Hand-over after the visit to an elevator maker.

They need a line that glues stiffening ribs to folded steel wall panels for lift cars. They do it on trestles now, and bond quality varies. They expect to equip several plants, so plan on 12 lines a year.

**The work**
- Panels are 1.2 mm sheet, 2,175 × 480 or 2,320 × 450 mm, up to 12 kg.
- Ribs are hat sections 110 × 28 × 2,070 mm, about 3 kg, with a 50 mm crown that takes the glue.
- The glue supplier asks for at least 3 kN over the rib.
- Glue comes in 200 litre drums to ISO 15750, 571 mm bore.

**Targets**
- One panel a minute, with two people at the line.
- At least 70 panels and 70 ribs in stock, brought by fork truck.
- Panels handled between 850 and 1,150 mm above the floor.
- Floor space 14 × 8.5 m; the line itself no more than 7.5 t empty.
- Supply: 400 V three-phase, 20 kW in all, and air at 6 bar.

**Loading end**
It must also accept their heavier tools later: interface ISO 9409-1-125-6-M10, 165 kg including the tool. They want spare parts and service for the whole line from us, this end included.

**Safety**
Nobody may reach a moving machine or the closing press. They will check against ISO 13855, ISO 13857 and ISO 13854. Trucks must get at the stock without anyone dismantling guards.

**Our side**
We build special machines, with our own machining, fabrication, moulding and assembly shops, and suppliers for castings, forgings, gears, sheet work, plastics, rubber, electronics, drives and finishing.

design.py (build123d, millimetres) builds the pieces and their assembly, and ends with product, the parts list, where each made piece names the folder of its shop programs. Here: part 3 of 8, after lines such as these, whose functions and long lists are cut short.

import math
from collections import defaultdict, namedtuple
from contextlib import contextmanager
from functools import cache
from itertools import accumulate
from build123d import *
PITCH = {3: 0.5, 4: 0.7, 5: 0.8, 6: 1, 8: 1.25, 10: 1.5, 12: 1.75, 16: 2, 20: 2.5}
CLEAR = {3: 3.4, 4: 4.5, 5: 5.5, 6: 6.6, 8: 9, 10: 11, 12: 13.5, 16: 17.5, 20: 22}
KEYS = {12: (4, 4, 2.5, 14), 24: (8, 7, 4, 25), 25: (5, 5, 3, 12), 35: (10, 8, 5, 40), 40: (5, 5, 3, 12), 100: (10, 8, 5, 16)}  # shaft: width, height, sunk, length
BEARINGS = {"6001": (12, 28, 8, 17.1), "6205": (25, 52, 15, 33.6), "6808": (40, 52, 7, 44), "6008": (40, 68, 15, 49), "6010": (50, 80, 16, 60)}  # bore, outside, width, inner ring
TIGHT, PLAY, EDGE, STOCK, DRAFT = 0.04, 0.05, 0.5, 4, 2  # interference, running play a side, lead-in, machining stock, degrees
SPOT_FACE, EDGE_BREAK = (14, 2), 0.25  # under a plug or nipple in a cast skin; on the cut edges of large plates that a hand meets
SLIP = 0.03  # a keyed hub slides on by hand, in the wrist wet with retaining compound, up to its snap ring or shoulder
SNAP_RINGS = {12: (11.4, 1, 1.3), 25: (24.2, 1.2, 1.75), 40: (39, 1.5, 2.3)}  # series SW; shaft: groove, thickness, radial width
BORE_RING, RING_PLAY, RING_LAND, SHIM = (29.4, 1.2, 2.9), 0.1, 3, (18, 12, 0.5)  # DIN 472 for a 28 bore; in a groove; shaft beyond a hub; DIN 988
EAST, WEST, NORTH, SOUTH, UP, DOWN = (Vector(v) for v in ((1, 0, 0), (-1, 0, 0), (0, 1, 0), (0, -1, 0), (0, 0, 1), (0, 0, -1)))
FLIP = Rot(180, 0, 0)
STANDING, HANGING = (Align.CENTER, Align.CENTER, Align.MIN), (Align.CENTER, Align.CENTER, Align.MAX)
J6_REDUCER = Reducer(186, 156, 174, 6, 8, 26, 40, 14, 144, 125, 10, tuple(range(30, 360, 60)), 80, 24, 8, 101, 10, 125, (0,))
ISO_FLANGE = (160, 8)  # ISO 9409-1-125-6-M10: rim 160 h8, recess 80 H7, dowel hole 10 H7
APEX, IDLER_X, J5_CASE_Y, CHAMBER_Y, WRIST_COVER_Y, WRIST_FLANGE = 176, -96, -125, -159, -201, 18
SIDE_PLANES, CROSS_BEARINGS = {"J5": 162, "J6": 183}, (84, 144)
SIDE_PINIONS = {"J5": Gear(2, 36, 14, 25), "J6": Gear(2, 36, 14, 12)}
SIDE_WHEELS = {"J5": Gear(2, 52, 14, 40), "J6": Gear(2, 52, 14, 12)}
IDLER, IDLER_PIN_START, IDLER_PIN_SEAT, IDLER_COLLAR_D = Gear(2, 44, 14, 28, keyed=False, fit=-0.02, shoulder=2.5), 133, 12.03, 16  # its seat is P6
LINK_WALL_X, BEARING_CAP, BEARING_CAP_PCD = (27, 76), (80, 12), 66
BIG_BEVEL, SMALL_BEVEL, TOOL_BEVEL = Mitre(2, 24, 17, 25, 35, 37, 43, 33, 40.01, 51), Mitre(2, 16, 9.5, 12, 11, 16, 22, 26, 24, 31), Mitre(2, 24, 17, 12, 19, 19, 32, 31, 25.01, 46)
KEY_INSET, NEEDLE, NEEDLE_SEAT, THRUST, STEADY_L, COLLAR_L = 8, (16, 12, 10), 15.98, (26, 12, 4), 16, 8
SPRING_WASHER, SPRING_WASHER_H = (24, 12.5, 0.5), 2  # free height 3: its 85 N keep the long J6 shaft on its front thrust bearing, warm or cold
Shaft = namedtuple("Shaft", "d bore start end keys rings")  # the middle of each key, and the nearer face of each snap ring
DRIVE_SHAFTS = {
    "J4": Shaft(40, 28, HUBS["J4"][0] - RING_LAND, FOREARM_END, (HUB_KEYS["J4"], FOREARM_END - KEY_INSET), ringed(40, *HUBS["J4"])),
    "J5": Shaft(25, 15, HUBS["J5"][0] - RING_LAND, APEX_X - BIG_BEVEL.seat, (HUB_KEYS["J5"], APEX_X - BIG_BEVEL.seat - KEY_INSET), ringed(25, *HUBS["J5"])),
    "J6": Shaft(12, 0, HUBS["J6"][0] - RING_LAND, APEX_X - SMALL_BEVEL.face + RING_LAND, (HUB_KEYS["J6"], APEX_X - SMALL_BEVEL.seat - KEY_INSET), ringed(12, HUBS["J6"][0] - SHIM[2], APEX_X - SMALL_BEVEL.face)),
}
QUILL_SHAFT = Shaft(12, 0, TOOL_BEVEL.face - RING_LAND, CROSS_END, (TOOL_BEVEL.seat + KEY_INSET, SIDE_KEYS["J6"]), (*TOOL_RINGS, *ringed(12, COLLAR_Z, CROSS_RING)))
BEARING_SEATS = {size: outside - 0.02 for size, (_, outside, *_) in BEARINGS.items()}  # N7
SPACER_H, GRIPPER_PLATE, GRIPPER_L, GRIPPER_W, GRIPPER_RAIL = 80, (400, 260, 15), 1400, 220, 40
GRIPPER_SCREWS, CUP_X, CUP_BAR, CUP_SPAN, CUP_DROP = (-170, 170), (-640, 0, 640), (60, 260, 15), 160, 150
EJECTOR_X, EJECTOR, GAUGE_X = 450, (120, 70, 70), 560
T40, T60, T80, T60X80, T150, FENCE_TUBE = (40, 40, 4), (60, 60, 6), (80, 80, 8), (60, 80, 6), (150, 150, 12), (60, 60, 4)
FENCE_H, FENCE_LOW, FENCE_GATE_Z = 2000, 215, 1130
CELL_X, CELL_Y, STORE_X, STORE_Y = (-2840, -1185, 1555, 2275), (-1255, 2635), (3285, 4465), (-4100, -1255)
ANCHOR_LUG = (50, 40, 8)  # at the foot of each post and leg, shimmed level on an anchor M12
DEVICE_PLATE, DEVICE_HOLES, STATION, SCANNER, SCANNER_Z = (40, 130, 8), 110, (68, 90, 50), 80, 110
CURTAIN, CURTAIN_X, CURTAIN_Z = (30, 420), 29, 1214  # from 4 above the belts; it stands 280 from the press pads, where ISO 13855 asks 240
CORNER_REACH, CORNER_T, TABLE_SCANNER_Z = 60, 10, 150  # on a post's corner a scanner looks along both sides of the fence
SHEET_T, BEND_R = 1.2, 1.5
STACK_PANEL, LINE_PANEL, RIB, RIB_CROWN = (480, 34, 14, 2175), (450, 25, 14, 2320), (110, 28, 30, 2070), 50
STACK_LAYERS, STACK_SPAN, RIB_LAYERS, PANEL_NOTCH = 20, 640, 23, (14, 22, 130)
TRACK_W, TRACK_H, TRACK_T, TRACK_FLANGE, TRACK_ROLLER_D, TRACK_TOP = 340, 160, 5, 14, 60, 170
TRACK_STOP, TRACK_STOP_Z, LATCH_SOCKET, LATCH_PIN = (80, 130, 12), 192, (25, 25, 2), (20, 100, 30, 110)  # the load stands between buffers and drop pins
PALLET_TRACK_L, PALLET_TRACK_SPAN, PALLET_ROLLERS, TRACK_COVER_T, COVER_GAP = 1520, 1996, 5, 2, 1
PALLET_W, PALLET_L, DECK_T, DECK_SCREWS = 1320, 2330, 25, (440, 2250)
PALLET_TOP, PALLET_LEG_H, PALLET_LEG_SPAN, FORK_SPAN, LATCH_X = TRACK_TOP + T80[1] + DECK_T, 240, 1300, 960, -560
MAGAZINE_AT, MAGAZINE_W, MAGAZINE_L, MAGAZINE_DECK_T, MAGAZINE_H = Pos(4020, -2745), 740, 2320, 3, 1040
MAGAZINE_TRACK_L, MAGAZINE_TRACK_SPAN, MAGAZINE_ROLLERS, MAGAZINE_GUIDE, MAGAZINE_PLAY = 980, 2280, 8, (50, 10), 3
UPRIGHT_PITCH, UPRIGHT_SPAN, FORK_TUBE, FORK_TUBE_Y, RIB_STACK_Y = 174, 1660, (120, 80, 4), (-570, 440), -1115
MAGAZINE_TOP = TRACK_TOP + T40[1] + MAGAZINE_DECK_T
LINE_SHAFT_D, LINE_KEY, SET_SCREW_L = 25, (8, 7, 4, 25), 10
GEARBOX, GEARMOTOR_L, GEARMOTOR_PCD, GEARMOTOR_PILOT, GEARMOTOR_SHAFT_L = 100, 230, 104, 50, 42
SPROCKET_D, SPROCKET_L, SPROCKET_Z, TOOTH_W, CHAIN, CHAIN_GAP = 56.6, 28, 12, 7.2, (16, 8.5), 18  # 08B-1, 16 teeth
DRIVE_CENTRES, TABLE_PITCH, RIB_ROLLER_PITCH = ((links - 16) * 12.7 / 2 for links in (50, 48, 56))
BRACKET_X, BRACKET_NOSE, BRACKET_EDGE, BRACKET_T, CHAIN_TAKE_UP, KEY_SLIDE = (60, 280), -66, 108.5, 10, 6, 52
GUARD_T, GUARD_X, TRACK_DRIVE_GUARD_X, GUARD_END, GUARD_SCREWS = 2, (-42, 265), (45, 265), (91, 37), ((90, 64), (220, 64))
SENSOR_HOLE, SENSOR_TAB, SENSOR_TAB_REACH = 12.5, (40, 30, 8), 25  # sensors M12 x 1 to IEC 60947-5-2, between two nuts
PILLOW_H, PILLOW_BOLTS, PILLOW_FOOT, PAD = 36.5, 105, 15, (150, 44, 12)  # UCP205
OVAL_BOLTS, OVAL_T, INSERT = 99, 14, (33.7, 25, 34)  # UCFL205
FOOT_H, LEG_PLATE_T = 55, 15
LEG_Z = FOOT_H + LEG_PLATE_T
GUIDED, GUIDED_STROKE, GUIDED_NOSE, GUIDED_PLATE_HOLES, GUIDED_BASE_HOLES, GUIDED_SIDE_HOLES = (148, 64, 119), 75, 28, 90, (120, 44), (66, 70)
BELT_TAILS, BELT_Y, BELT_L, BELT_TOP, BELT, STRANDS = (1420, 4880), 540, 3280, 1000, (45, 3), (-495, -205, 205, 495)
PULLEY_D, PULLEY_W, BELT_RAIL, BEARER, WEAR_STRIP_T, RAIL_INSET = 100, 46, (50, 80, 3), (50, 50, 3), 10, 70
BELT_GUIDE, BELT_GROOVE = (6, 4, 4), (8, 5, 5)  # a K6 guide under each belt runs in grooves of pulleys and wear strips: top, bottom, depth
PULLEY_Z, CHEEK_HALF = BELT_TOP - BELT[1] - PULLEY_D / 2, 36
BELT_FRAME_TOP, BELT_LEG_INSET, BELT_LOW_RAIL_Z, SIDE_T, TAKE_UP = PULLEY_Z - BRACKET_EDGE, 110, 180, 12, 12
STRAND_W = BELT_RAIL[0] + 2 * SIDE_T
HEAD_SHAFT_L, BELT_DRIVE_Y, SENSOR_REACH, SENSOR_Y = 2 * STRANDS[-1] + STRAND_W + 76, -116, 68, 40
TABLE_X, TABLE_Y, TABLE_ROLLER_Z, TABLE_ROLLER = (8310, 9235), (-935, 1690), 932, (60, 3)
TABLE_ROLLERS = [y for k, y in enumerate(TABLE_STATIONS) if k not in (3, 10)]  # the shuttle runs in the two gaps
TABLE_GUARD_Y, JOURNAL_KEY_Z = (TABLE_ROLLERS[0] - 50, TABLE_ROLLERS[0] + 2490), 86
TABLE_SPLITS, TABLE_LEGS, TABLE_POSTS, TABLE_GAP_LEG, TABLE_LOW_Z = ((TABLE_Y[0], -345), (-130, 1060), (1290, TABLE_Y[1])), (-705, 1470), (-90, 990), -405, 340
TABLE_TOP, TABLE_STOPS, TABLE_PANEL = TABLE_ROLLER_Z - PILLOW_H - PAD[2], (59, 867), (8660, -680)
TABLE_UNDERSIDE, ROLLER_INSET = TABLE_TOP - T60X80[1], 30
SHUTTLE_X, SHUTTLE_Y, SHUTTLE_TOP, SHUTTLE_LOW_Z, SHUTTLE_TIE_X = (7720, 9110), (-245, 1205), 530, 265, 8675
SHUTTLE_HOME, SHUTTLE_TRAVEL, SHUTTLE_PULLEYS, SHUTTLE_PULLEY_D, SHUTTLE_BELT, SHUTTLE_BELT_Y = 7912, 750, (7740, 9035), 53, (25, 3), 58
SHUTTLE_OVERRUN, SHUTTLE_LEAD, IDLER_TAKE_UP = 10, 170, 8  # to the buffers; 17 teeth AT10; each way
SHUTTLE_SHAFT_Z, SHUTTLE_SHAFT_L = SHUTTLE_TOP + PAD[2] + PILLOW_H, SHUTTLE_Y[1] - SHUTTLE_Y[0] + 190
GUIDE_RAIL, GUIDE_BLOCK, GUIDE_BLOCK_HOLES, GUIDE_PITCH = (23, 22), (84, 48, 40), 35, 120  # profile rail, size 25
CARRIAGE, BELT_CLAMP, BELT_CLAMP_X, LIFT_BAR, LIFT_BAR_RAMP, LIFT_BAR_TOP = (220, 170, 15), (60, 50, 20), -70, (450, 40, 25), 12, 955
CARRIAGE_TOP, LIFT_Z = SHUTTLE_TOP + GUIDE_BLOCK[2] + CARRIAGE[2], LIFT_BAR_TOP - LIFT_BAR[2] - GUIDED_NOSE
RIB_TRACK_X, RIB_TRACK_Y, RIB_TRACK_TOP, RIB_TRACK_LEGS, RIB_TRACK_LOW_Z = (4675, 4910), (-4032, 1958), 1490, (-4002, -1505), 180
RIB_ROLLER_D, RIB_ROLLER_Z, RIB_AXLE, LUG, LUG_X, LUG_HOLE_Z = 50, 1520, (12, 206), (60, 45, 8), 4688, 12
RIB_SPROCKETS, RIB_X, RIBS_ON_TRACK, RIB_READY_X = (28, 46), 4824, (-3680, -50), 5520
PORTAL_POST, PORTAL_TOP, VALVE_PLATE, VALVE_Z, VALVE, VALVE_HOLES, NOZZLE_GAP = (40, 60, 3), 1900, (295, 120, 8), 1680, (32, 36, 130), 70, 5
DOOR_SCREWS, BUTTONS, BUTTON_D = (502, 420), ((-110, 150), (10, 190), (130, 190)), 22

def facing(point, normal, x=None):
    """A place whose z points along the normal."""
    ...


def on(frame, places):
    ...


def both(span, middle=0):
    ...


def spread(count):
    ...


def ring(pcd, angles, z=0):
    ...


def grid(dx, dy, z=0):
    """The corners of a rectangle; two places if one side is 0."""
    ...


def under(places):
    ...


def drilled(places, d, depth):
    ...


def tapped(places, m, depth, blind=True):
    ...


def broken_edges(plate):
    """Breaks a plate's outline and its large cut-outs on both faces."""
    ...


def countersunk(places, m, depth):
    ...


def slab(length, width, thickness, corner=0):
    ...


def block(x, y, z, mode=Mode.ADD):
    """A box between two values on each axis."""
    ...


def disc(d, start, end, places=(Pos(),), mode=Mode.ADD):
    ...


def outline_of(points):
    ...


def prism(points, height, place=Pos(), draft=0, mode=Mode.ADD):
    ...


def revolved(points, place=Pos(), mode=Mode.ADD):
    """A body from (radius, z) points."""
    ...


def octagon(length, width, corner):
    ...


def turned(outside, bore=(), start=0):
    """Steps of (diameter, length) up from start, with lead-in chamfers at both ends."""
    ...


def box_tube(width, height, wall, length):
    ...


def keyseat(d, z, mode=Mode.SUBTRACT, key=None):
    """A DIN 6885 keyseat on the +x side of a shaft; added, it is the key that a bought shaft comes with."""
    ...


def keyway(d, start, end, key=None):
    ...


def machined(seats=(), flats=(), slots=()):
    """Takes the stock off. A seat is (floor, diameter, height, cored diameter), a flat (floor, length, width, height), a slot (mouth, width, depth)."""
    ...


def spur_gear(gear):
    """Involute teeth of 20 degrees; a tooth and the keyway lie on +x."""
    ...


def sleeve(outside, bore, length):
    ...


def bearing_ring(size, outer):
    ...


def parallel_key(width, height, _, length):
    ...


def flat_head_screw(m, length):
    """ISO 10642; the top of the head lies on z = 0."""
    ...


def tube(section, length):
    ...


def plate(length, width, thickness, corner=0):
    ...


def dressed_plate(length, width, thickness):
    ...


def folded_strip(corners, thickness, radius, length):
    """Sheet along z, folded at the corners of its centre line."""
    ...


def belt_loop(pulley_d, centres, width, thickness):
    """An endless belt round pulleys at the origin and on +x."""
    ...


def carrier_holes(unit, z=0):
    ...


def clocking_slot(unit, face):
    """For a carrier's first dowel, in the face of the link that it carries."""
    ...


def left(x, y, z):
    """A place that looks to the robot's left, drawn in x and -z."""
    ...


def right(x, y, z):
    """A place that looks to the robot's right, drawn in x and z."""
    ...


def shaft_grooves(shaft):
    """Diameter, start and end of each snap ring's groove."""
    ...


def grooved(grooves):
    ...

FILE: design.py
def make_j5_side_pinion():
    return spur_gear(SIDE_PINIONS["J5"])


def make_j6_side_pinion():
    return spur_gear(SIDE_PINIONS["J6"])


def make_j5_side_gear():
    return spur_gear(SIDE_WHEELS["J5"])


def make_j6_side_gear():
    return spur_gear(SIDE_WHEELS["J6"])


IDLER_RING_Z = IDLER.shoulder + BEARINGS["6001"][2]
IDLER_GROOVE = (BORE_RING[0], IDLER_RING_Z, IDLER_RING_Z + BORE_RING[1] + RING_PLAY)
IDLER_PIN = Shaft(12, 0, IDLER_PIN_START, SIDE_PLANES["J6"] + IDLER_RING_Z + RING_LAND, (), (SIDE_PLANES["J6"] + IDLER_RING_Z,))


def make_idler_gear():
    """Its bearing lies between a shoulder and a circlip."""
    wheel = spur_gear(IDLER)
    with BuildPart() as idler:
        add(wheel)
        disc(*IDLER_GROOVE, mode=Mode.SUBTRACT)
    return idler.part


def bevel(gear):
    """One wheel of a mitre pair, whose apex is the origin; the keyway ends behind the teeth."""
    heel, seat = gear.module * gear.teeth / 2, (gear.bore + SLIP) / 2
    tip, root, toe = gear.module / math.sqrt(2), gear.module, gear.toe / heel
    flank = [(0.5, -1.25), (0.81, 0), (1.46, 1.2)]  # of a gap, in modules
    with BuildPart(mode=Mode.PRIVATE) as gap:
        for r in (gear.toe - 1, heel + 1):
            size = gear.module * r / heel
            with BuildSketch(Plane((r, 0, r), SOUTH, EAST + UP)):
                Polygon(*[(x * size, y * size) for x, y in flank], *[(-x * size, y * size) for x, y in flank[::-1]], align=None)
        loft(ruled=True)
    with BuildPart() as wheel:
        revolved([(seat, toe * (heel + root)), (toe * (heel - root), toe * (heel + root)), (toe * (heel + tip), toe * (heel - tip)), (heel + EDGE, (heel + EDGE) * (heel - tip) / (heel + tip)),
                  (heel + EDGE, heel - EDGE), (heel - root, heel + root), (gear.shoulder_d / 2, heel + root), (gear.shoulder_d / 2, gear.shoulder),
                  (gear.hub_d / 2, gear.shoulder), (gear.hub_d / 2, gear.end), (seat + EDGE, gear.end), (seat, gear.end - EDGE)])
        with PolarLocations(0, gear.teeth, 90 / gear.teeth):
            add(gap.part, mode=Mode.SUBTRACT)
        if gear.bore > THRUST[1]:
            disc(THRUST[0] + 1, 0, gear.face, mode=Mode.SUBTRACT)  # room for the inner wheel and its thrust bearing
            disc(THRUST[0] + 2, gear.face, gear.seat)  # web: the tube ends on one side of it, and the thrust bearing lies on the other
            disc(THRUST[1] + 1, gear.face, gear.seat, mode=Mode.SUBTRACT)
        else:
            disc(gear.bore + 3, 0, gear.face, mode=Mode.SUBTRACT)  # seat of the snap ring
        keyway(gear.bore, gear.seat, gear.end)
    return wheel.part


def make_large_bevel():
    return bevel(BIG_BEVEL)


def make_small_bevel():
    return bevel(SMALL_BEVEL)


def make_tool_bevel():
    return bevel(TOOL_BEVEL)


def make_bearing_cap():
    """It clamps the tool bevel's bearing, and holds the second bearing of its shaft."""
    (d, flange), reach, (_, outside, width, _) = BEARING_CAP, LINK_WALL_X[1] - TOOL_BEVEL.end, BEARINGS["6001"]
    with BuildPart() as cap:
        turned([(BEARING_SEATS["6205"] - PLAY, reach), (d, flange)], [(44, reach - 4), (outside - 4, flange + 4 - width), (outside - 0.02, width)], -reach)
        drilled(ring(BEARING_CAP_PCD, spread(4), flange), CLEAR[5], flange)
    return cap.part


def make_thrust_bearing():
    outside, bore, height = THRUST
    return sleeve(outside, bore + PLAY, height - PLAY / 2)


def make_steady_bush():
    """Two in the J5 tube lift the J6 shaft's whirling speed to 16000 rpm; it runs at 5350."""
    with BuildPart() as bush:
        turned([(DRIVE_SHAFTS["J5"].bore - 2 * PLAY, STEADY_L)], [(DRIVE_SHAFTS["J6"].d + 2 * PLAY, STEADY_L)])
    return bush.part


def make_thrust_collar():
    with BuildPart() as collar:
        turned([(24, COLLAR_L)], [(QUILL_SHAFT.d + SLIP, COLLAR_L)])
    return collar.part


def idler_pin_blank():
    seat, collar = -CHAMBER_Y - IDLER_PIN.start, SIDE_PLANES["J5"] + IDLER.shoulder + CHAMBER_Y
    with BuildPart() as blank:
        turned([(IDLER_PIN_SEAT, seat), (IDLER_COLLAR_D, collar), (IDLER_PIN.d + 0.01, IDLER_PIN.end - IDLER_PIN.start - seat - collar)])
    return blank.part


def make_idler_pin():
    """Its collar, a spacer and a snap ring locate both idlers' bearings."""
    blank = idler_pin_blank()
    with BuildPart() as part:
        add(blank)
        grooved(shaft_grooves(IDLER_PIN))
    return part.part


def make_idler_spacer():
    length = SIDE_PLANES["J6"] - SIDE_PLANES["J5"] - BEARINGS["6001"][2]
    with BuildPart() as spacer:
        turned([(IDLER_COLLAR_D, length)], [(IDLER_PIN.d + 2 * PLAY, length)])
    return spacer.part


def open_ring(outside, inside, thickness):
    with BuildPart() as part:
        with BuildSketch():
            Circle(outside / 2)
            Circle(inside / 2, mode=Mode.SUBTRACT)
            Rectangle(outside, 2, align=(Align.MAX, Align.CENTER), mode=Mode.SUBTRACT)
        extrude(amount=thickness)
    return part.part


def snap_ring(d):
    groove, thickness, width = SNAP_RINGS[d]
    return open_ring(groove + 2 * width, groove, thickness)


def make_snap_ring_12():
    return snap_ring(12)


def make_snap_ring_25():
    return snap_ring(25)


def make_snap_ring_40():
    return snap_ring(40)


def make_idler_circlip():
    groove, thickness, width = BORE_RING
    return open_ring(groove, groove - 2 * width, thickness)


def make_shim():
    outside, bore, thickness = SHIM
    return sleeve(outside, bore + 2 * PLAY, thickness)


def make_spring_washer():
    """A cone; its slots are left out"""
    outside, bore, thickness = SPRING_WASHER
    top = SPRING_WASHER_H + 0.2
    with BuildPart() as washer:
        revolved([(bore / 2, 0), (outside / 2, top - thickness), (outside / 2, top), (bore / 2, thickness)])
    return washer.part


def make_key():
    return parallel_key(*KEYS[25])


def make_small_key():
    return parallel_key(*KEYS[12])


def make_needle_bearing():
    return sleeve(NEEDLE[0], NEEDLE[1] + PLAY, NEEDLE[2])


def make_inner_ring_6001():
    return bearing_ring("6001", outer=False)


def make_outer_ring_6001():
    return bearing_ring("6001", outer=True)


def make_inner_ring_6205():
    return bearing_ring("6205", outer=False)


def make_outer_ring_6205():
    return bearing_ring("6205", outer=True)


def make_inner_ring_6008():
    return bearing_ring("6008", outer=False)


def make_outer_ring_6008():
    return bearing_ring("6008", outer=True)


def make_inner_ring_6808():
    return bearing_ring("6808", outer=False)


def make_outer_ring_6808():
    return bearing_ring("6808", outer=True)


def make_inner_ring_6010():
    return bearing_ring("6010", outer=False)


def make_outer_ring_6010():
    return bearing_ring("6010", outer=True)


# Gripper: z points down from the tool flange

FLANGE_SLOTS = [clocking_slot(J6_REDUCER, FLIP)]


def make_tool_flange():
    with BuildPart() as flange:
        turned([(J6_REDUCER.pilot - PLAY, 5), (ISO_FLANGE[0], 14), (100, 6)], [(22, 25)], -5)
        drilled(carrier_holes(J6_REDUCER, 14), CLEAR[10], 14)
        machined(slots=FLANGE_SLOTS)
    return flange.part


def make_tool_neck():
    return sleeve(80, 60, SPACER_H - 20)


def rail_screws(z):
    return [Pos(x, y, z) for x in GRIPPER_SCREWS for y in (-GRIPPER_W / 2, GRIPPER_W / 2)]


def make_gripper_plate():
    with BuildPart() as part:
        slab(*GRIPPER_PLATE, 6)
        tapped(rail_screws(GRIPPER_PLATE[2]) + grid(0, GRIPPER_W, GRIPPER_PLATE[2]), 8, GRIPPER_PLATE[2], blind=False)
        drilled(carrier_holes(J6_REDUCER, GRIPPER_PLATE[2]), 22, GRIPPER_PLATE[2])  # the flange's screws and their driver pass here
    return part.part


def slot_profile():
    """T-slot profile 40 x 40, slot 8, core for M8."""
    half = GRIPPER_RAIL / 2
    with BuildSketch(mode=Mode.PRIVATE) as section:
        RectangleRounded(GRIPPER_RAIL, GRIPPER_RAIL, 3)
        Circle((8 - PITCH[8]) / 2, mode=Mode.SUBTRACT)
        with PolarLocations(0, 4):
            Polygon((half, 4), (half - 4, 4), (half - 4, 9), (half - 7, 9), (half - 12, 4), (half - 12, -4), (half - 7, -9), (half - 4, -9), (half - 4, -4), (half, -4), align=None, mode=Mode.SUBTRACT)
    return section.sketch


GRIPPER_ENDS = ((GRIPPER_RAIL - GRIPPER_L) / 2, (GRIPPER_L - GRIPPER_RAIL) / 2)


def make_gripper_rail():
    half = GRIPPER_RAIL / 2
    with BuildPart() as rail:
        extrude(slot_profile(), GRIPPER_L)
        drilled([facing((0, half, GRIPPER_L / 2 + x), NORTH) for x in (*GRIPPER_SCREWS, *CUP_X, EJECTOR_X)], CLEAR[8], GRIPPER_RAIL)
        drilled([facing((half, 0, GRIPPER_L / 2 + x), EAST) for x in GRIPPER_ENDS], CLEAR[8], GRIPPER_RAIL)
    return rail.part


def make_gripper_tie():
    with BuildPart() as tie:
        extrude(slot_profile(), GRIPPER_W - GRIPPER_RAIL)
        tapped([FLIP, Pos(0, 0, GRIPPER_W - GRIPPER_RAIL)], 8, 20, blind=False)
    return tie.part


def make_cup_bar():
    thickness = CUP_BAR[2]
    with BuildPart() as bar:
        slab(*CUP_BAR, 5)
        drilled(grid(0, GRIPPER_W, thickness), CLEAR[8], thickness)
        tapped(grid(0, CUP_SPAN, thickness), 16, thickness, blind=False)
        tapped(grid(0, EJECTOR[1] + 14, thickness), 5, thickness, blind=False)
    return bar.part


def hexagon_nut(m, flats, height):
    with BuildPart() as nut:
        with BuildSketch():
            RegularPolygon(flats / 2, 6, major_radius=False)
            Circle(m / 2, mode=Mode.SUBTRACT)
        extrude(amount=height)
    return nut.part


def make_nut():
    return hexagon_nut(8, 13, 6.8)


def make_cup_stem():
    with BuildPart() as stem:
        turned([(16, CUP_BAR[2]), (32, 40), (24, CUP_DROP - 76), (34, 10)], [(6, CUP_BAR[2] + CUP_DROP - 26)], -CUP_BAR[2])
    return stem.part

def make_suction_cup():
    with BuildPart() as cup:
        revolved([(3, 0), (17, 0), (19, 8), (38, 14), (50, 24), (50, 26), (33, 18), (3, 18)])
    return cup.part


def make_vacuum_ejector():
    length, width, height = EJECTOR
    with BuildPart() as ejector:
        slab(40, width + 28, 4)
        slab(length, width, height - 12, 4)
        disc(18, 0, height, [Pos(x, 0) for x in (-42, -14, 14, 42)])
        drilled(grid(0, width + 14, 4), CLEAR[5], 4)
    return ejector.part


def make_vacuum_gauge():
    with BuildPart() as gauge:
        block(both(30), both(8 - 2 * PLAY), (-4, 0))  # its clip, for slot 8
        slab(30, 30, 36, 3)
        disc(34, 36, 60)
    return gauge.part


# Fences

def make_fence_post():
    return tube(FENCE_TUBE, FENCE_H)


def make_fence_rear_rail():
    return tube(FENCE_TUBE, CELL_X[1] - CELL_X[0] - T60[0])


def make_fence_middle_rail():
    return tube(FENCE_TUBE, CELL_X[2] - CELL_X[1] - T60[0])


def make_fence_front_rail():
    return tube(FENCE_TUBE, CELL_X[3] - CELL_X[2] - T60[0])


def make_fence_cross_rail():
    return tube(FENCE_TUBE, CELL_Y[1] - CELL_Y[0] - T60[0])


def make_store_end_rail():
    return tube(FENCE_TUBE, STORE_X[1] - STORE_X[0] - T60[0])


def make_store_side_rail():
    return tube(FENCE_TUBE, STORE_Y[1] - STORE_Y[0] - T60[0])


def make_anchor_lug():
    with BuildPart() as lug:
        slab(*ANCHOR_LUG)
        drilled([Pos(-4, 0, ANCHOR_LUG[2])], CLEAR[12], ANCHOR_LUG[2])
    return lug.part


# Safety devices

def make_device_plate():
    with BuildPart() as part:
        slab(*DEVICE_PLATE, 4)
        tapped(grid(0, DEVICE_HOLES, DEVICE_PLATE[2]), 5, DEVICE_PLATE[2], blind=False)
    return part.part


def make_corner_bracket():
    half, nose = FENCE_TUBE[0] / 2, Vector(CORNER_REACH, -DEVICE_PLATE[0] / 2).rotate(Axis.Z, 45)
    arm = [(half, -15), (half + 15, -15), (nose.X, nose.Y)]
    with BuildPart() as bracket:
        prism([(half, half), *arm, *[(y, x) for x, y in arm[::-1]]], CORNER_T)
    return bracket.part


def device_foot():
    slab(*DEVICE_PLATE[:2], 4, 4)
    drilled(grid(0, DEVICE_HOLES, 4), CLEAR[5], 4)


def make_stop_station():
    depth = STATION[2]
    with BuildPart() as station:
        device_foot()
        slab(*STATION, 6)
        revolved([(0, 0), (15, 0), (15, 8), (10, 8), (10, 18), (20, 18), (20, 26), (14, 32), (0, 32)], Pos(0, 18, depth))
        disc(BUTTON_D, depth, depth + 10, [Pos(0, -26)])
    return station.part


def make_light_curtain():
    side, length = CURTAIN
    with BuildPart() as stick:
        device_foot()
        block(both(side, CURTAIN_X), both(length), (0, side))
    return stick.part


def make_area_scanner():
    r = SCANNER / 2
    with BuildPart() as scanner:
        device_foot()
        block(both(SCANNER), (-STATION[1] / 2, 0), (0, SCANNER + 4))
        revolved([(0, 0), (r - 12, 0), (r - 2, 30), (r, 30), (r, 38), (0, 38)], left(0, 0, r + 4))
    return scanner.part


# Panels and ribs

def panel_corners(width, height, lip, _):
    x, y = (width - SHEET_T) / 2, height - SHEET_T / 2
    return [(lip - x, y), (-x, y), (-x, SHEET_T / 2), (x, SHEET_T / 2), (x, y), (x - lip, y)]


def rib_corners():
    x, y = (RIB_CROWN - SHEET_T) / 2, RIB[1] - SHEET_T / 2
    return [(-RIB[0] / 2, SHEET_T / 2), (-x, SHEET_T / 2), (-x, y), (x, y), (x, SHEET_T / 2), (RIB[0] / 2, SHEET_T / 2)]


def make_stacked_panel():
    width, depth, pitch = PANEL_NOTCH
    with BuildPart() as panel:
        folded_strip(panel_corners(*STACK_PANEL), SHEET_T, BEND_R, STACK_PANEL[3])
        with Locations(left(0, 0, STACK_PANEL[3] / 2)), GridLocations(pitch, STACK_PANEL[3], 4, 2):
            Box(width, 2 * depth, 4 * SHEET_T, mode=Mode.SUBTRACT)
    return panel.part


def make_wall_panel():
    width, height, lip, length = LINE_PANEL
    with BuildPart() as panel:
        folded_strip(panel_corners(*LINE_PANEL), SHEET_T, BEND_R, length)
        for z in (0, length - SHEET_T):  # end flanges
            block(both(width - 2 * lip - 4), (0, height), (z, z + SHEET_T))
    return panel.part


def make_rib():
    with BuildPart() as rib:
        folded_strip(rib_corners(), SHEET_T, BEND_R, RIB[3])
    return rib.part


# Roller tracks and pallets

def roller_stations(length, count):
    return [(length - 110) * (k / (count - 1) - 0.5) for k in range(count)]


def track_side(length, count):
    with BuildPart() as side:
        with BuildSketch():
            Rectangle(length, TRACK_H, align=(Align.CENTER, Align.MIN))
            with Locations(*[(x, TRACK_TOP - TRACK_ROLLER_D / 2 - 6) for x in roller_stations(length, count)]):
                Rectangle(12.4, TRACK_H, align=(Align.CENTER, Align.MIN), mode=Mode.SUBTRACT)  # drop-in slots for the axles
        extrude(amount=TRACK_T)
    return side.part


def make_pallet_track_side():
    blank = track_side(PALLET_TRACK_L, PALLET_ROLLERS)
    with BuildPart() as side:
        add(blank)
        broken_edges(side)
        drilled([Pos(x, 40, TRACK_T) for x in roller_stations(PALLET_TRACK_L, PALLET_ROLLERS)], CLEAR[12], TRACK_T)
    return side.part


def make_pallet_track_end():
    return plate(TRACK_W - 2 * TRACK_T, TRACK_H, TRACK_T)


def make_pallet_track_cover():
    first, second, *_ = roller_stations(PALLET_TRACK_L, PALLET_ROLLERS)
    return plate(second - first - TRACK_ROLLER_D - 2 * COVER_GAP, TRACK_W - 2 * TRACK_T, TRACK_COVER_T)


def make_track_roller():
    with BuildPart() as roller:
        disc(TRACK_ROLLER_D, 10 - TRACK_W / 2, TRACK_W / 2 - 10)
        Box(12, 12, TRACK_W)
    return roller.part


def make_pallet_guide():
    with BuildPart() as guide:
        prism([(0, 0), (60, 0), (60, 190), (30, 190), (0, 140)], 10)
    return guide.part


def make_track_stop():
    width, height, thickness = TRACK_STOP
    with BuildPart() as stop:
        block(both(width), (25 - height, 25), (0, thickness))
        tapped([Pos(0, 0, thickness)], 8, thickness, blind=False)
    return stop.part


def make_latch_socket():
    return tube(LATCH_SOCKET, TRACK_H)


def make_latch_pin():
    shank, depth, d, height = LATCH_PIN
    with BuildPart() as part:
        turned([(shank, depth), (d, height)], start=-depth)
    return part.part


def make_pallet_side_beam():
    return tube(T80, PALLET_L)


def make_pallet_cross_beam():
    length = PALLET_W - 2 * T80[0]
    with BuildPart() as beam:
        box_tube(*T80, length)
        tapped([left(0, T80[1] / 2, z) for board in both(PALLET_W / 2, length / 2) for z in both(DECK_SCREWS[0], board)], 6, T80[2], blind=False)
    return beam.part


def make_pallet_leg():
    return tube(T60, PALLET_LEG_H)


def make_fork_guide():
    return dressed_plate(PALLET_W, 90, 5)


def make_pallet_board():
    with BuildPart() as board:
        slab(PALLET_W / 2, DECK_T, PALLET_L)
        drilled(on(facing((0, DECK_T / 2, PALLET_L / 2), NORTH), grid(*DECK_SCREWS)), CLEAR[6], DECK_T)
    return board.part


# Rib magazine

def make_magazine_track_side():
    return track_side(MAGAZINE_TRACK_L, MAGAZINE_ROLLERS)


def make_magazine_track_end():
    return plate(TRACK_W - 2 * TRACK_T, TRACK_H, TRACK_T)


def make_magazine_track_flange():
    with BuildPart() as flange:
        with BuildSketch():
            Rectangle(MAGAZINE_TRACK_L + 2 * TRACK_FLANGE, TRACK_W + 2 * TRACK_FLANGE)
            Rectangle(MAGAZINE_TRACK_L + 0.4, TRACK_W, mode=Mode.SUBTRACT)
        extrude(amount=TRACK_T)
        broken_edges(flange)
    return flange.part


def make_magazine_guide():
    """It stands on the track's end plates and bridges the rollers."""
    height, thickness = MAGAZINE_GUIDE
    with BuildPart() as guide:
        block(both(MAGAZINE_TRACK_L), (0, height), (0, thickness))
        block(both(MAGAZINE_TRACK_L - 40), (0, TRACK_TOP - TRACK_H + 4), (0, thickness), Mode.SUBTRACT)
    return guide.part


def make_magazine_side_beam():
    return tube(T40, MAGAZINE_L)


def make_magazine_cross_beam():
    return tube(T40, MAGAZINE_W - 2 * T40[0])


def make_fork_pocket():
    return tube(FORK_TUBE, MAGAZINE_W)


def make_magazine_upright():
    return tube(T40, MAGAZINE_H - MAGAZINE_TOP)


def make_magazine_deck():
    return dressed_plate(MAGAZINE_W, MAGAZINE_L, MAGAZINE_DECK_T)


def make_magazine_end_plate():
    return plate(MAGAZINE_W - 2 * T40[0], MAGAZINE_H - MAGAZINE_TOP - T40[1], MAGAZINE_DECK_T)


# Drive parts that the conveyors share

def gearmotor_holes(z=0):
    return ring(GEARMOTOR_PCD, spread(4), z)


def make_gearmotor():
    with BuildPart() as motor:
        prism(octagon(GEARBOX, GEARBOX, 6), 84, FLIP)
        turned([(GEARBOX - 14, 8), (GEARBOX - 2, 40), (GEARBOX - 8, GEARMOTOR_L - 48)], start=-GEARMOTOR_L)
        disc(GEARMOTOR_PILOT - 0.4, 0, 4)
        block((40, 82), (-30, 30), (-166, -96))  # terminal box
        disc(52, -190, -90, mode=Mode.SUBTRACT)
        disc(LINE_SHAFT_D + 2 * PLAY, -200, 4, mode=Mode.SUBTRACT)
        drilled(gearmotor_holes(), 8, 16)
    return motor.part


def make_gearmotor_shaft():
    with BuildPart() as shaft:
        turned([(50, 99.8), (LINE_SHAFT_D, 90.1 + GEARMOTOR_SHAFT_L)], start=-189.9)
        keyseat(LINE_SHAFT_D, SPROCKET_Z + SPROCKET_L / 2, Mode.ADD, LINE_KEY)
    return shaft.part


def motor_seat():
    """The motor slides in slots to tighten its chain."""
    block(BRACKET_X, (-49, BRACKET_EDGE), (0, BRACKET_T))
    with BuildSketch(mode=Mode.PRIVATE) as slots, Locations((DRIVE_CENTRES, 0)):
        SlotCenterToCenter(CHAIN_TAKE_UP, GEARMOTOR_PILOT)
        with Locations(*[hole.position for hole in gearmotor_holes()]):
            SlotCenterToCenter(CHAIN_TAKE_UP, CLEAR[8])
    extrude(slots.sketch, BRACKET_T, mode=Mode.SUBTRACT)
    tapped([Pos(x, y, BRACKET_T) for x, y in GUARD_SCREWS], 5, BRACKET_T, blind=False)


def make_motor_bracket():
    """It reaches round the driven shaft, where it backs the guard and takes a bearing beside the sprocket."""
    with BuildPart() as bracket:
        motor_seat()
        block((BRACKET_NOSE, BRACKET_X[0]), (-49, PILLOW_H + PAD[2]), (0, BRACKET_T))
        drilled([Pos(0, 0, BRACKET_T)], 40, BRACKET_T)
        tapped(grid(OVAL_BOLTS, 0, BRACKET_T), 12, BRACKET_T, blind=False)
    return bracket.part


def make_track_motor_bracket():
    with BuildPart() as bracket:
        motor_seat()
    return bracket.part


def set_screw_at(z):
    return right(0, -LINE_SHAFT_D / 2 - SET_SCREW_L, z)


def sprocket_wheel(rows):
    """Drawn to the root circle, on which the chain lies"""
    steps = [(44, SPROCKET_L - TOOTH_W), (SPROCKET_D, TOOTH_W), *[(44, CHAIN_GAP - TOOTH_W), (SPROCKET_D, TOOTH_W)] * (rows - 1)]
    length = sum(length for _, length in steps)
    with BuildPart() as sprocket:
        turned(steps, [(LINE_SHAFT_D + TIGHT, length)])
        keyway(LINE_SHAFT_D, 0, length, LINE_KEY)
        drilled([set_screw_at(9)], 6, 12)
    return sprocket.part


def make_sprocket():
    return sprocket_wheel(1)


def make_double_sprocket():
    return sprocket_wheel(2)


def make_set_screw():
    with BuildPart() as screw:
        turned([(6, SET_SCREW_L)], start=-SET_SCREW_L)
    return screw.part


def make_shaft_key():
    return parallel_key(*LINE_KEY)


def make_drive_chain():
    return belt_loop(SPROCKET_D, DRIVE_CENTRES, *CHAIN)


CHAIN_GUARD = [(74, BRACKET_T + GUARD_T / 2), (48, BRACKET_T + GUARD_T / 2), (48, 49), (-47, 49), (-47, BRACKET_T + 1)]
GUARD_NOTCH = ((0, CHAIN_GUARD[2][1], 0), LINE_SHAFT_D + 5, 2 * (15 - GUARD_X[0]))  # for the shaft: middle, across, along


def guard_hood(start, end):
    folded_strip(CHAIN_GUARD, GUARD_T, GUARD_T, end - start)
    drilled([left(y, BRACKET_T + GUARD_T, x - start) for x, y in GUARD_SCREWS], CLEAR[5], GUARD_T)


def make_chain_guard():
    with BuildPart() as guard:
        guard_hood(*GUARD_X)
        (x, y, z), across, along = GUARD_NOTCH
        block(both(across, x), both(2 * GUARD_T, y), both(along, z), Mode.SUBTRACT)
    return guard.part


def make_track_drive_guard():
    with BuildPart() as guard:
        guard_hood(*TRACK_DRIVE_GUARD_X)
    return guard.part


def make_guard_end():
    return plate(*GUARD_END, GUARD_T)


def make_pillow_block():
    with BuildPart() as housing:
        block((-70, 70), (-PILLOW_H, PILLOW_FOOT - PILLOW_H), (-19, 19))
        prism([(-40, -25), (40, -25), (33, 6), (-33, 6)], 24, Pos(0, 0, -12))
        disc(69, -13.5, 13.5)
        disc(INSERT[0] + 2 * PLAY, -19, 19, mode=Mode.SUBTRACT)
        drilled(pillow_bolts(), 13, PILLOW_FOOT)
    return housing.part


def pillow_bolts():
    return on(left(0, PILLOW_FOOT - PILLOW_H, 0), grid(PILLOW_BOLTS, 0))


def make_pillow_block_ring():
    return sleeve(*INSERT)


def make_flanged_unit():
    with BuildPart() as housing:
        with BuildSketch() as flange:
            Polygon((65, -11), (65, 11), (14, 31), (-14, 31), (-65, 11), (-65, -11), (-14, -31), (14, -31))
            fillet(flange.vertices(), 12)
        extrude(amount=OVAL_T)
        disc(68, 0, 27)
        disc(INSERT[0] + 2 * PLAY, 0, 27, mode=Mode.SUBTRACT)
        drilled(grid(OVAL_BOLTS, 0, OVAL_T), CLEAR[12], OVAL_T)
    return housing.part


def make_flanged_unit_ring():
    return sleeve(*INSERT)


def make_bearing_pad():
    with BuildPart() as pad:
        slab(*PAD)
        tapped(grid(PILLOW_BOLTS, 0, PAD[2]), 10, PAD[2], blind=False)
    return pad.part


def leg_plate(side):
    with BuildPart() as part:
        slab(side, side, LEG_PLATE_T, 8)
        tapped([Pos(0, 0, LEG_PLATE_T)], 16, LEG_PLATE_T, blind=False)
    return part.part


def make_leg_plate():
    return leg_plate(T80[0])


def make_table_leg_plate():
    return leg_plate(120)


def make_levelling_foot():
    with BuildPart() as foot:
        revolved([(0, 0), (60, 0), (60, 8), (46, 20), (14, 25), (14, 35), (8, 35), (8, 115), (0, 115)])
    return foot.part


def make_square_foot():
    with BuildPart() as foot:
        slab(130, 130, 12, 8)
        turned([(36, 35), (16, 80)])
    return foot.part


def guided_base_holes(lift=0):
    return under(grid(*GUIDED_BASE_HOLES, -GUIDED[2] - lift))


def guided_side_holes():
    return on(left(0, GUIDED[1] / 2, -GUIDED[2] / 2), grid(*GUIDED_SIDE_HOLES))


def make_guided_cylinder():
    width, depth, length = GUIDED
    with BuildPart() as body:
        prism(octagon(width, depth, 3), length, FLIP)
        with GridLocations(24, depth, 2, 2):  # slots for the reed switches
            Box(6, 8, length, align=HANGING, mode=Mode.SUBTRACT)
        drilled(grid(110, 0), 25 + 2 * PLAY, length)
        drilled([Pos()], 20 + 2 * PLAY, 20)
        disc(50, -32 - GUIDED_STROKE, -17, mode=Mode.SUBTRACT)
        drilled(guided_base_holes(), 8, 16)
        drilled(guided_side_holes(), CLEAR[8], depth)
    return body.part


def make_guided_cylinder_slide():
    with BuildPart() as slide:
        prism(octagon(GUIDED[0] - 2, GUIDED[1] - 4, 3), 16, Pos(0, 0, GUIDED_NOSE - 16))
        disc(25, -GUIDED[2], 14, grid(110, 0))
        turned([(50 - 2 * PLAY, 15), (20, GUIDED_STROKE + 31)], start=-32 - GUIDED_STROKE)
        drilled(grid(GUIDED_PLATE_HOLES, 0, GUIDED_NOSE), 8, 16)
    return slide.part


def make_panel_sensor():
    with BuildPart() as sensor:
        turned([(9, 12), (12, 50), (10, 4)], start=-37)
    return sensor.part


def make_sensor_nut():
    return hexagon_nut(12, 18, 6)


def make_sensor_tab():
    length, width, thickness = SENSOR_TAB
    with BuildPart() as tab:
        block((-SENSOR_TAB_REACH, length - SENSOR_TAB_REACH), both(width), (0, thickness))
        drilled([Pos(0, 0, thickness)], SENSOR_HOLE, thickness)
    return tab.part


def make_foot_nut():
    return hexagon_nut(16, 24, 8)


# Belt conveyor

def make_belt_leg():
    return tube(T80, BELT_FRAME_TOP - LEG_Z)


def make_belt_cross_tube():
    return tube(T80, 2 * STRANDS[-1] - T80[0])


def make_belt_low_tie():
    return tube(T60, 2 * STRANDS[-1] - T80[0])


def make_belt_low_rail():
    return tube(T60, BELT_L - 2 * BELT_LEG_INSET - T80[0])


def make_belt_bearer():
    return tube(BEARER, BELT_L - 2 * RAIL_INSET)


BELT_RAIL_L = BELT_L - 2 * RAIL_INSET
WEAR_STRIP_L, WEAR_STRIP_GAP, WEAR_STRIP_HOLES = 1040, 5, 60  # three lengths, each fixed at its middle and free to grow
WEAR_STRIPS = [BELT_RAIL_L / 2 + k * (WEAR_STRIP_L + WEAR_STRIP_GAP) for k in (-1, 0, 1)]
WEAR_STRIP_W, WEAR_STRIP_LANES = 35, both(22)  # a screw on each side of the groove
WEAR_STRIP_SCREWS = [screw for middle in WEAR_STRIPS for screw in zip(WEAR_STRIP_LANES, both(WEAR_STRIP_HOLES, middle))]


def vee(top, bottom, depth, face):
    """The corners of a guide or its groove, as (across, level) down from a face."""
    return [(top / 2, face), (bottom / 2, face - depth), (-bottom / 2, face - depth), (-top / 2, face)]


def wear_strip_outline():
    x, y = WEAR_STRIP_W / 2, WEAR_STRIP_T / 2
    return [(-x, y), (-x, -y), (x, -y), (x, y), *vee(*BELT_GROOVE, y)]


def make_belt_rail():
    with BuildPart() as rail:
        box_tube(*BELT_RAIL, BELT_RAIL_L)
        tapped([left(x, BELT_RAIL[1] / 2, z) for x, z in WEAR_STRIP_SCREWS], 4, BELT_RAIL[2], blind=False)
    return rail.part


def make_wear_strip():
    holes = [left(x, WEAR_STRIP_T / 2, z) for x, z in zip(WEAR_STRIP_LANES, both(WEAR_STRIP_HOLES, WEAR_STRIP_L / 2))]
    with BuildPart() as strip:
        prism(wear_strip_outline(), WEAR_STRIP_L)
        countersunk(holes, 4, WEAR_STRIP_T)
    return strip.part


def make_strip_screw():
    return flat_head_screw(4, 16)


def cheek_outline(nose):
    """It holds the rail and, below the belt's return run, the bearer."""
    return [(-nose, -CHEEK_HALF), (40, -CHEEK_HALF), (RAIL_INSET, -98), (200, -98), (200, CHEEK_HALF), (-nose, CHEEK_HALF)]


def make_head_cheek():
    with BuildPart() as cheek:
        prism(cheek_outline(65), SIDE_T)
        drilled([Pos(0, 0, SIDE_T)], 40, SIDE_T)
        tapped(grid(OVAL_BOLTS, 0, SIDE_T), 12, SIDE_T, blind=False)
    return cheek.part


TAIL_NOSE = LINE_SHAFT_D / 2 + TAKE_UP + 12.5


def make_tail_cheek():
    with BuildPart() as cheek:
        with BuildSketch():
            Polygon(*cheek_outline(TAIL_NOSE), align=None)
            SlotCenterToCenter(2 * TAKE_UP, LINE_SHAFT_D + 0.3, mode=Mode.SUBTRACT)
        extrude(amount=SIDE_T)
        drilled([facing((-TAIL_NOSE, 0, SIDE_T / 2), WEST)], CLEAR[6], 20)
    return cheek.part


def make_tail_axle():
    end = (STRAND_W - PULLEY_W) / 2
    with BuildPart() as axle:
        turned([(LINE_SHAFT_D - 0.1, end), (LINE_SHAFT_D - TIGHT, STRAND_W - 2 * end), (LINE_SHAFT_D - 0.1, end)], start=-STRAND_W / 2)
        tapped([facing((LINE_SHAFT_D / 2, 0, z), EAST) for z in both(STRAND_W - SIDE_T)], 6, LINE_SHAFT_D, blind=False)
    return axle.part


def pulley_groove():
    revolved([(r, z) for z, r in vee(*BELT_GROOVE, PULLEY_D / 2)] + [(PULLEY_D / 2 + 1, 0)], mode=Mode.SUBTRACT)


def tail_pulley_blank():
    _, outside, width, _ = BEARINGS["6205"]
    seat = (BEARING_SEATS["6205"], width)
    with BuildPart() as blank:
        turned([(PULLEY_D, PULLEY_W)], [seat, (outside - 6, PULLEY_W - 2 * width), seat], -PULLEY_W / 2)
    return blank.part


def make_tail_pulley():
    blank = tail_pulley_blank()
    with BuildPart() as pulley:
        add(blank)
        pulley_groove()
    return pulley.part


def make_tail_washer():
    """One on each side keeps the pulley in line between its cheeks."""
    return sleeve(32, LINE_SHAFT_D + 0.3, 1.5)


def head_pulley_blank():
    with BuildPart() as blank:
        turned([(PULLEY_D, PULLEY_W)], [(LINE_SHAFT_D + TIGHT, PULLEY_W)], -PULLEY_W / 2)
    return blank.part


def make_head_pulley():
    blank = head_pulley_blank()
    with BuildPart() as pulley:
        add(blank)
        pulley_groove()
        keyway(LINE_SHAFT_D, -PULLEY_W / 2, PULLEY_W / 2, LINE_KEY)
        drilled([right(0, -PULLEY_D / 2, 0)], CLEAR[6], 24)
        tapped([right(0, -PULLEY_D / 2, 0)], 6, PULLEY_D / 2, blind=False)
    return pulley.part


HEAD_KEYS = (*STRANDS, BELT_DRIVE_Y - SPROCKET_Z - SPROCKET_L / 2)
LONG_SEAT = (*LINE_KEY[:3], LINE_KEY[3] + KEY_SLIDE)  # beyond the middle bearing the keys are slid in last
HEAD_SEATS = [(LINE_SHAFT_D, HEAD_SHAFT_L / 2 - y + KEY_SLIDE / 2, LONG_SEAT) if y > 0 else (LINE_SHAFT_D, HEAD_SHAFT_L / 2 - y, LINE_KEY) for y in HEAD_KEYS]


def line_shaft(length, seats):
    with BuildPart() as shaft:
        disc(LINE_SHAFT_D, 0, length)
        for d, z, key in seats:
            keyseat(d, z, key=key)
    return shaft.part


def make_head_shaft():
    return line_shaft(HEAD_SHAFT_L, HEAD_SEATS)


def make_conveyor_belt():
    band, section = belt_loop(PULLEY_D, BELT_L, *BELT), [(r, BELT[0] / 2 + z) for z, r in vee(*BELT_GUIDE, PULLEY_D / 2)] + [(PULLEY_D / 2 + 1, BELT[0] / 2)]
    with BuildPart() as belt:
        add(band)
        for end in (Pos(), Pos(BELT_L, 0) * Rot(0, 0, 180)):  # the guide: a straight run and half a turn from each end
            guide = end * (Plane.YZ * outline_of(section))
            extrude(guide, BELT_L, dir=Plane(end).x_dir)
            revolve(guide, Axis(end.position, UP), 180)
    return belt.part


def make_sensor_plate():
    with BuildPart() as part:
        block((10 - SENSOR_REACH, 16), (-80, 80), (0, 8))
        drilled([Pos(0, 0, 8)], SENSOR_HOLE, 8)
    return part.part


# Roller table

def make_table_leg():
    return tube(T80, TABLE_UNDERSIDE - LEG_Z)


def make_table_post():
    return tube(T60X80, TABLE_UNDERSIDE - TABLE_LOW_Z - T60X80[1] / 2)


TABLE_GUARD_L, TABLE_GUARD_DROP = TABLE_GUARD_Y[1] - TABLE_GUARD_Y[0], 68
TABLE_GUARD_FOLDS = [(-1, -82), (-1, -47.5), (-44, -47.5), (-44, 47.5), (0, 47.5)]
TABLE_GUARD_SCREWS = [middle + 500 * k for middle in both(TABLE_GUARD_L / 2, TABLE_GUARD_L / 2) for k in (-1, 0, 1)]
TABLE_BACK_HOLE = 7  # for M5, with room for the pitch error of a long row


def make_table_rail():
    height = TABLE_ROLLER_Z - TABLE_GUARD_DROP - TABLE_TOP + T60X80[1] / 2
    with BuildPart() as rail:
        box_tube(*T60X80, TABLE_Y[1] - TABLE_Y[0])
        tapped([facing((-T60X80[0] / 2, height, TABLE_GUARD_Y[0] - TABLE_Y[0] + z), WEST) for z in TABLE_GUARD_SCREWS], 5, T60X80[2], blind=False)
    return rail.part


def make_table_near_rail():
    return tube(T60X80, TABLE_SPLITS[0][1] - TABLE_SPLITS[0][0])


def make_table_middle_rail():
    return tube(T60X80, TABLE_SPLITS[1][1] - TABLE_SPLITS[1][0])


def make_table_far_rail():
    return tube(T60X80, TABLE_SPLITS[2][1] - TABLE_SPLITS[2][0])


def make_table_low_rail():
    return tube(T60X80, TABLE_LEGS[1] - TABLE_LEGS[0] - T80[0])


def make_table_near_low_rail():
    return tube(T60X80, TABLE_GAP_LEG - TABLE_LEGS[0] - T80[0])


def make_table_middle_low_rail():
    return tube(T60X80, TABLE_POSTS[1] - TABLE_POSTS[0] - T80[0])


def make_table_tie():
    return tube(T60X80, TABLE_X[1] - TABLE_X[0] - T60X80[0])


def make_table_low_tie():
    return tube(T60X80, TABLE_X[1] - TABLE_X[0] - T80[0])


def make_table_stop_arm():
    return tube(T60, T80[0])


def make_table_stop():
    return plate(100, 250, 8, 10)


ROLLER_TUBE_L = TABLE_X[1] - TABLE_X[0] - 2 * ROLLER_INSET


def make_roller_tube():
    d, wall = TABLE_ROLLER
    return sleeve(d, d - 2 * wall, ROLLER_TUBE_L)


def make_roller_journal():
    d, wall = TABLE_ROLLER
    with BuildPart() as journal:
        turned([(d - 2 * wall - 0.2, 15), (d - 1, 8), (LINE_SHAFT_D + 0.01, 42), (LINE_SHAFT_D, 52)], start=-15)
    return journal.part


JOURNAL_SEATS = [(LINE_SHAFT_D, JOURNAL_KEY_Z, LINE_KEY)]


def make_drive_journal():
    blank = make_roller_journal()
    with BuildPart() as journal:
        add(blank)
        keyseat(LINE_SHAFT_D, JOURNAL_KEY_Z, key=LINE_KEY)
    return journal.part


def make_table_chain():
    return belt_loop(SPROCKET_D, TABLE_PITCH, *CHAIN)


def make_table_gap_chain():
    return belt_loop(SPROCKET_D, 2 * TABLE_PITCH, *CHAIN)


def make_table_guard_back():
    with BuildPart() as back:
        block((0, TABLE_GUARD_L), (TABLE_GUARD_FOLDS[0][1], TABLE_GUARD_FOLDS[-1][1] + GUARD_T / 2), (0, GUARD_T))
        drilled([Pos(y - TABLE_GUARD_Y[0], 0, GUARD_T) for y in TABLE_ROLLERS], 72, GUARD_T)
        broken_edges(back)
        drilled([Pos(x, -TABLE_GUARD_DROP, GUARD_T) for x in TABLE_GUARD_SCREWS], TABLE_BACK_HOLE, GUARD_T)
    return back.part


def make_table_guard():
    with BuildPart() as guard:
        folded_strip(TABLE_GUARD_FOLDS, GUARD_T, GUARD_T, TABLE_GUARD_L / 2 - 0.5)
        cut_faces = guard.faces().filter_by(Plane.XY) + [guard.faces().sort_by(Axis.Y)[0], guard.faces().group_by(Axis.X)[-1].sort_by(Axis.Y)[-1]]
        chamfer(cut_faces.edges(), EDGE_BREAK)
        drilled([facing((-GUARD_T, -TABLE_GUARD_DROP, z), WEST) for z in TABLE_GUARD_SCREWS[:3]], CLEAR[5], GUARD_T)
    return guard.part


# Shuttle

GUIDE_X = SHUTTLE_HOME + SHUTTLE_TRAVEL / 2
GUIDE_L, END_STOP, END_STOP_Z = SHUTTLE_TRAVEL + GUIDE_BLOCK[0] + 2 * SHUTTLE_OVERRUN, (40, 36, 20), 21
GUIDE_HOLES = [k * GUIDE_PITCH for k in range(-3, 4)]


def make_shuttle_leg():
    return tube(T60, SHUTTLE_TOP - T60[1] - LEG_Z)


def make_shuttle_tie():
    return tube(T60, SHUTTLE_Y[1] - SHUTTLE_Y[0] - T60[0])


def make_shuttle_low_rail():
    return tube(T60, SHUTTLE_X[1] - SHUTTLE_X[0] - T60[0])


def make_shuttle_beam():
    start = SHUTTLE_X[0] - T60[0] / 2
    with BuildPart() as beam:
        box_tube(*T60, SHUTTLE_X[1] - SHUTTLE_X[0] + T60[0])
        tapped([left(0, T60[1] / 2, GUIDE_X + x - start) for x in GUIDE_HOLES], 6, T60[2], blind=False)
    return beam.part


def make_shuttle_motor_plate():
    return plate(SHUTTLE_X[1] - SHUTTLE_TIE_X + T60[0], 300, 10)


def make_end_stop():
    width, height, thickness = END_STOP
    with BuildPart() as stop:
        block(both(width), (-END_STOP_Z, height - END_STOP_Z), (0, thickness))
        tapped([Pos(0, 0, thickness)], 8, thickness, blind=False)
    return stop.part


def make_guide_rail():
    holes = [Pos(x, 0, GUIDE_RAIL[1]) for x in GUIDE_HOLES]
    with BuildPart() as rail:
        slab(GUIDE_L, *GUIDE_RAIL)
        drilled(holes, 11, 9)
        drilled(holes, 7, GUIDE_RAIL[1])
    return rail.part


def guide_block_holes(lift=0):
    return grid(GUIDE_BLOCK_HOLES, GUIDE_BLOCK_HOLES, GUIDE_BLOCK[2] + lift)


def make_guide_block():
    length, width, height = GUIDE_BLOCK
    with BuildPart() as runner:
        block(both(length), both(width), (5.5, height))
        block(both(length), both(GUIDE_RAIL[0] + 2 * PLAY), (0, GUIDE_RAIL[1] + PLAY), Mode.SUBTRACT)
        drilled(guide_block_holes(), 6, 12)
    return runner.part


def make_carriage_plate():
    with BuildPart() as part:
        slab(*CARRIAGE, 10)
        drilled(grid(GUIDE_BLOCK_HOLES, GUIDE_BLOCK_HOLES, CARRIAGE[2]), CLEAR[6], CARRIAGE[2])
    return part.part


def make_carriage_upright():
    with BuildPart() as upright:
        block((-42, 42), (CARRIAGE_TOP - LIFT_Z, 0), (0, 12))
        tapped(on(Pos(0, -GUIDED[2] / 2), grid(*GUIDED_SIDE_HOLES, 12)), 8, 12, blind=False)
    return upright.part


def make_carriage_gusset():
    with BuildPart() as gusset:
        prism([(0, 0), (40, 0), (40, 20), (10, 280), (0, 280)], 10)
    return gusset.part


def clamp_holes(z):
    return grid(0, SHUTTLE_BELT[0] + 11, z)


def make_belt_anchor():
    with BuildPart() as anchor:
        slab(*BELT_CLAMP)
        tapped(clamp_holes(BELT_CLAMP[2]), 6, BELT_CLAMP[2], blind=False)
    return anchor.part


def make_belt_clamp():
    with BuildPart() as clamp:
        slab(BELT_CLAMP[0], BELT_CLAMP[1] + 6, 6)
        drilled(clamp_holes(6), CLEAR[6], 6)
    return clamp.part


def make_lift_bar():
    length, width, height = LIFT_BAR
    holes = [left(0, height / 2, z) for z in both(GUIDED_PLATE_HOLES, length / 2)]
    with BuildPart() as bar:
        prism([(-height / 2, 0), (height / 2, LIFT_BAR_RAMP), (height / 2, length - LIFT_BAR_RAMP), (-height / 2, length)], width, facing((-width / 2, 0, 0), EAST))
        countersunk(holes, 8, height)
    return bar.part


def make_bar_screw():
    return flat_head_screw(8, 40)


SHUTTLE_DRIVE_Z = 40
SHUTTLE_KEYS = (SHUTTLE_DRIVE_Z + SPROCKET_Z + SPROCKET_L / 2, *both(SHUTTLE_Y[1] - SHUTTLE_Y[0] + 2 * (SHUTTLE_BELT_Y + 8)))
SHUTTLE_SEATS = [(LINE_SHAFT_D, SHUTTLE_SHAFT_L / 2 + z, LINE_KEY) for z in SHUTTLE_KEYS]


def make_shuttle_shaft():
    return line_shaft(SHUTTLE_SHAFT_L, SHUTTLE_SEATS)


def make_timing_pulley():
    with BuildPart() as pulley:
        turned([(60, 1.5), (SHUTTLE_PULLEY_D, 28), (60, 1.5), (44, 16)], [(LINE_SHAFT_D + TIGHT, 47)], -15.5)
        keyway(LINE_SHAFT_D, -16, 32, LINE_KEY)
        drilled([set_screw_at(24)], 6, 12)
    return pulley.part


def make_timing_idler():
    with BuildPart() as idler:
        turned([(60, 1.5), (SHUTTLE_PULLEY_D, 28), (60, 1.5)], [(17 + 2 * PLAY, 31)], -15.5)
    return idler.part


def make_shuttle_belt():
    return belt_loop(SHUTTLE_PULLEY_D, SHUTTLE_PULLEYS[1] - SHUTTLE_PULLEYS[0], *SHUTTLE_BELT)


IDLER_SEAT, TENSION_BOLT_L = T60[0] / 2 + 10 - SHUTTLE_BELT_Y, 35


def make_idler_stud():
    with BuildPart() as stud:
        turned([(12, 24), (24, -IDLER_SEAT - 15.6), (17, 31.2), (24, 6)], start=IDLER_SEAT - 24)
    return stud.part


def make_idler_lug():
    """A screw in its edge pushes the stud along the slot until the belt is tight."""
    with BuildPart() as lug:
        block((-30, 30), (-95, 25), (0, 10))
        with BuildSketch():
            SlotCenterToCenter(2 * IDLER_TAKE_UP, 12.4)
        extrude(amount=10, mode=Mode.SUBTRACT)
        tapped([facing((x, 0, 5), way) for x, way in ((30, EAST), (-30, WEST))], 5, 20, blind=False)
    return lug.part


def make_tension_bolt():
    with BuildPart() as bolt:
        with BuildSketch():
            RegularPolygon(4, 6, major_radius=False)
        extrude(amount=3.5)
        disc(5, -TENSION_BOLT_L, 0)
    return bolt.part


def make_idler_nut():
    return hexagon_nut(12, 18, 10.8)

# Rib track and glue portal

def make_rib_track_rail():
    return tube(T60, RIB_TRACK_Y[1] - RIB_TRACK_Y[0])


def make_rib_track_leg():
    return tube(T60, RIB_TRACK_TOP - T60[1])


def make_rib_track_tie():
    return tube(T60, RIB_TRACK_X[1] - RIB_TRACK_X[0] - T60[0])


def make_rib_track_low_rail():
    return tube(T60, RIB_TRACK_LEGS[1] - RIB_TRACK_LEGS[0] - T60[0])


def make_portal_post():
    return tube(PORTAL_POST, PORTAL_TOP - PORTAL_POST[0] - RIB_TRACK_TOP)


def make_portal_head():
    return tube(PORTAL_POST, VALVE_PLATE[0])


def make_roller_lug():
    width, height, thickness = LUG
    with BuildPart() as lug:
        prism([(-width / 2, 0), (width / 2, 0), (width / 2 - 6, height), (6 - width / 2, height)], thickness)
        block(both(RIB_AXLE[0] + 0.4), (RIB_ROLLER_Z - RIB_TRACK_TOP - RIB_AXLE[0] / 2, height), (0, thickness), Mode.SUBTRACT)
        tapped([Pos(0, LUG_HOLE_Z, thickness)], 5, thickness, blind=False)
    return lug.part


def make_rib_roller_axle():
    flats, length = RIB_AXLE
    with BuildPart() as axle:
        slab(flats, flats, length)
        disc(17, LUG[2] + 0.5, length - LUG[2] - 0.5)
    return axle.part


def make_rib_roller():
    with BuildPart() as roller:
        turned([(34, 52), (RIB_ROLLER_D, RIB_AXLE[1] - 74)], [(17 + 2 * PLAY, RIB_AXLE[1] - 22)], 10)
        for z in RIB_SPROCKETS:
            turned([(SPROCKET_D, TOOTH_W)], [(30, TOOTH_W)], z - TOOTH_W / 2)
    return roller.part


def make_track_chain():
    return belt_loop(SPROCKET_D, RIB_ROLLER_PITCH, *CHAIN)
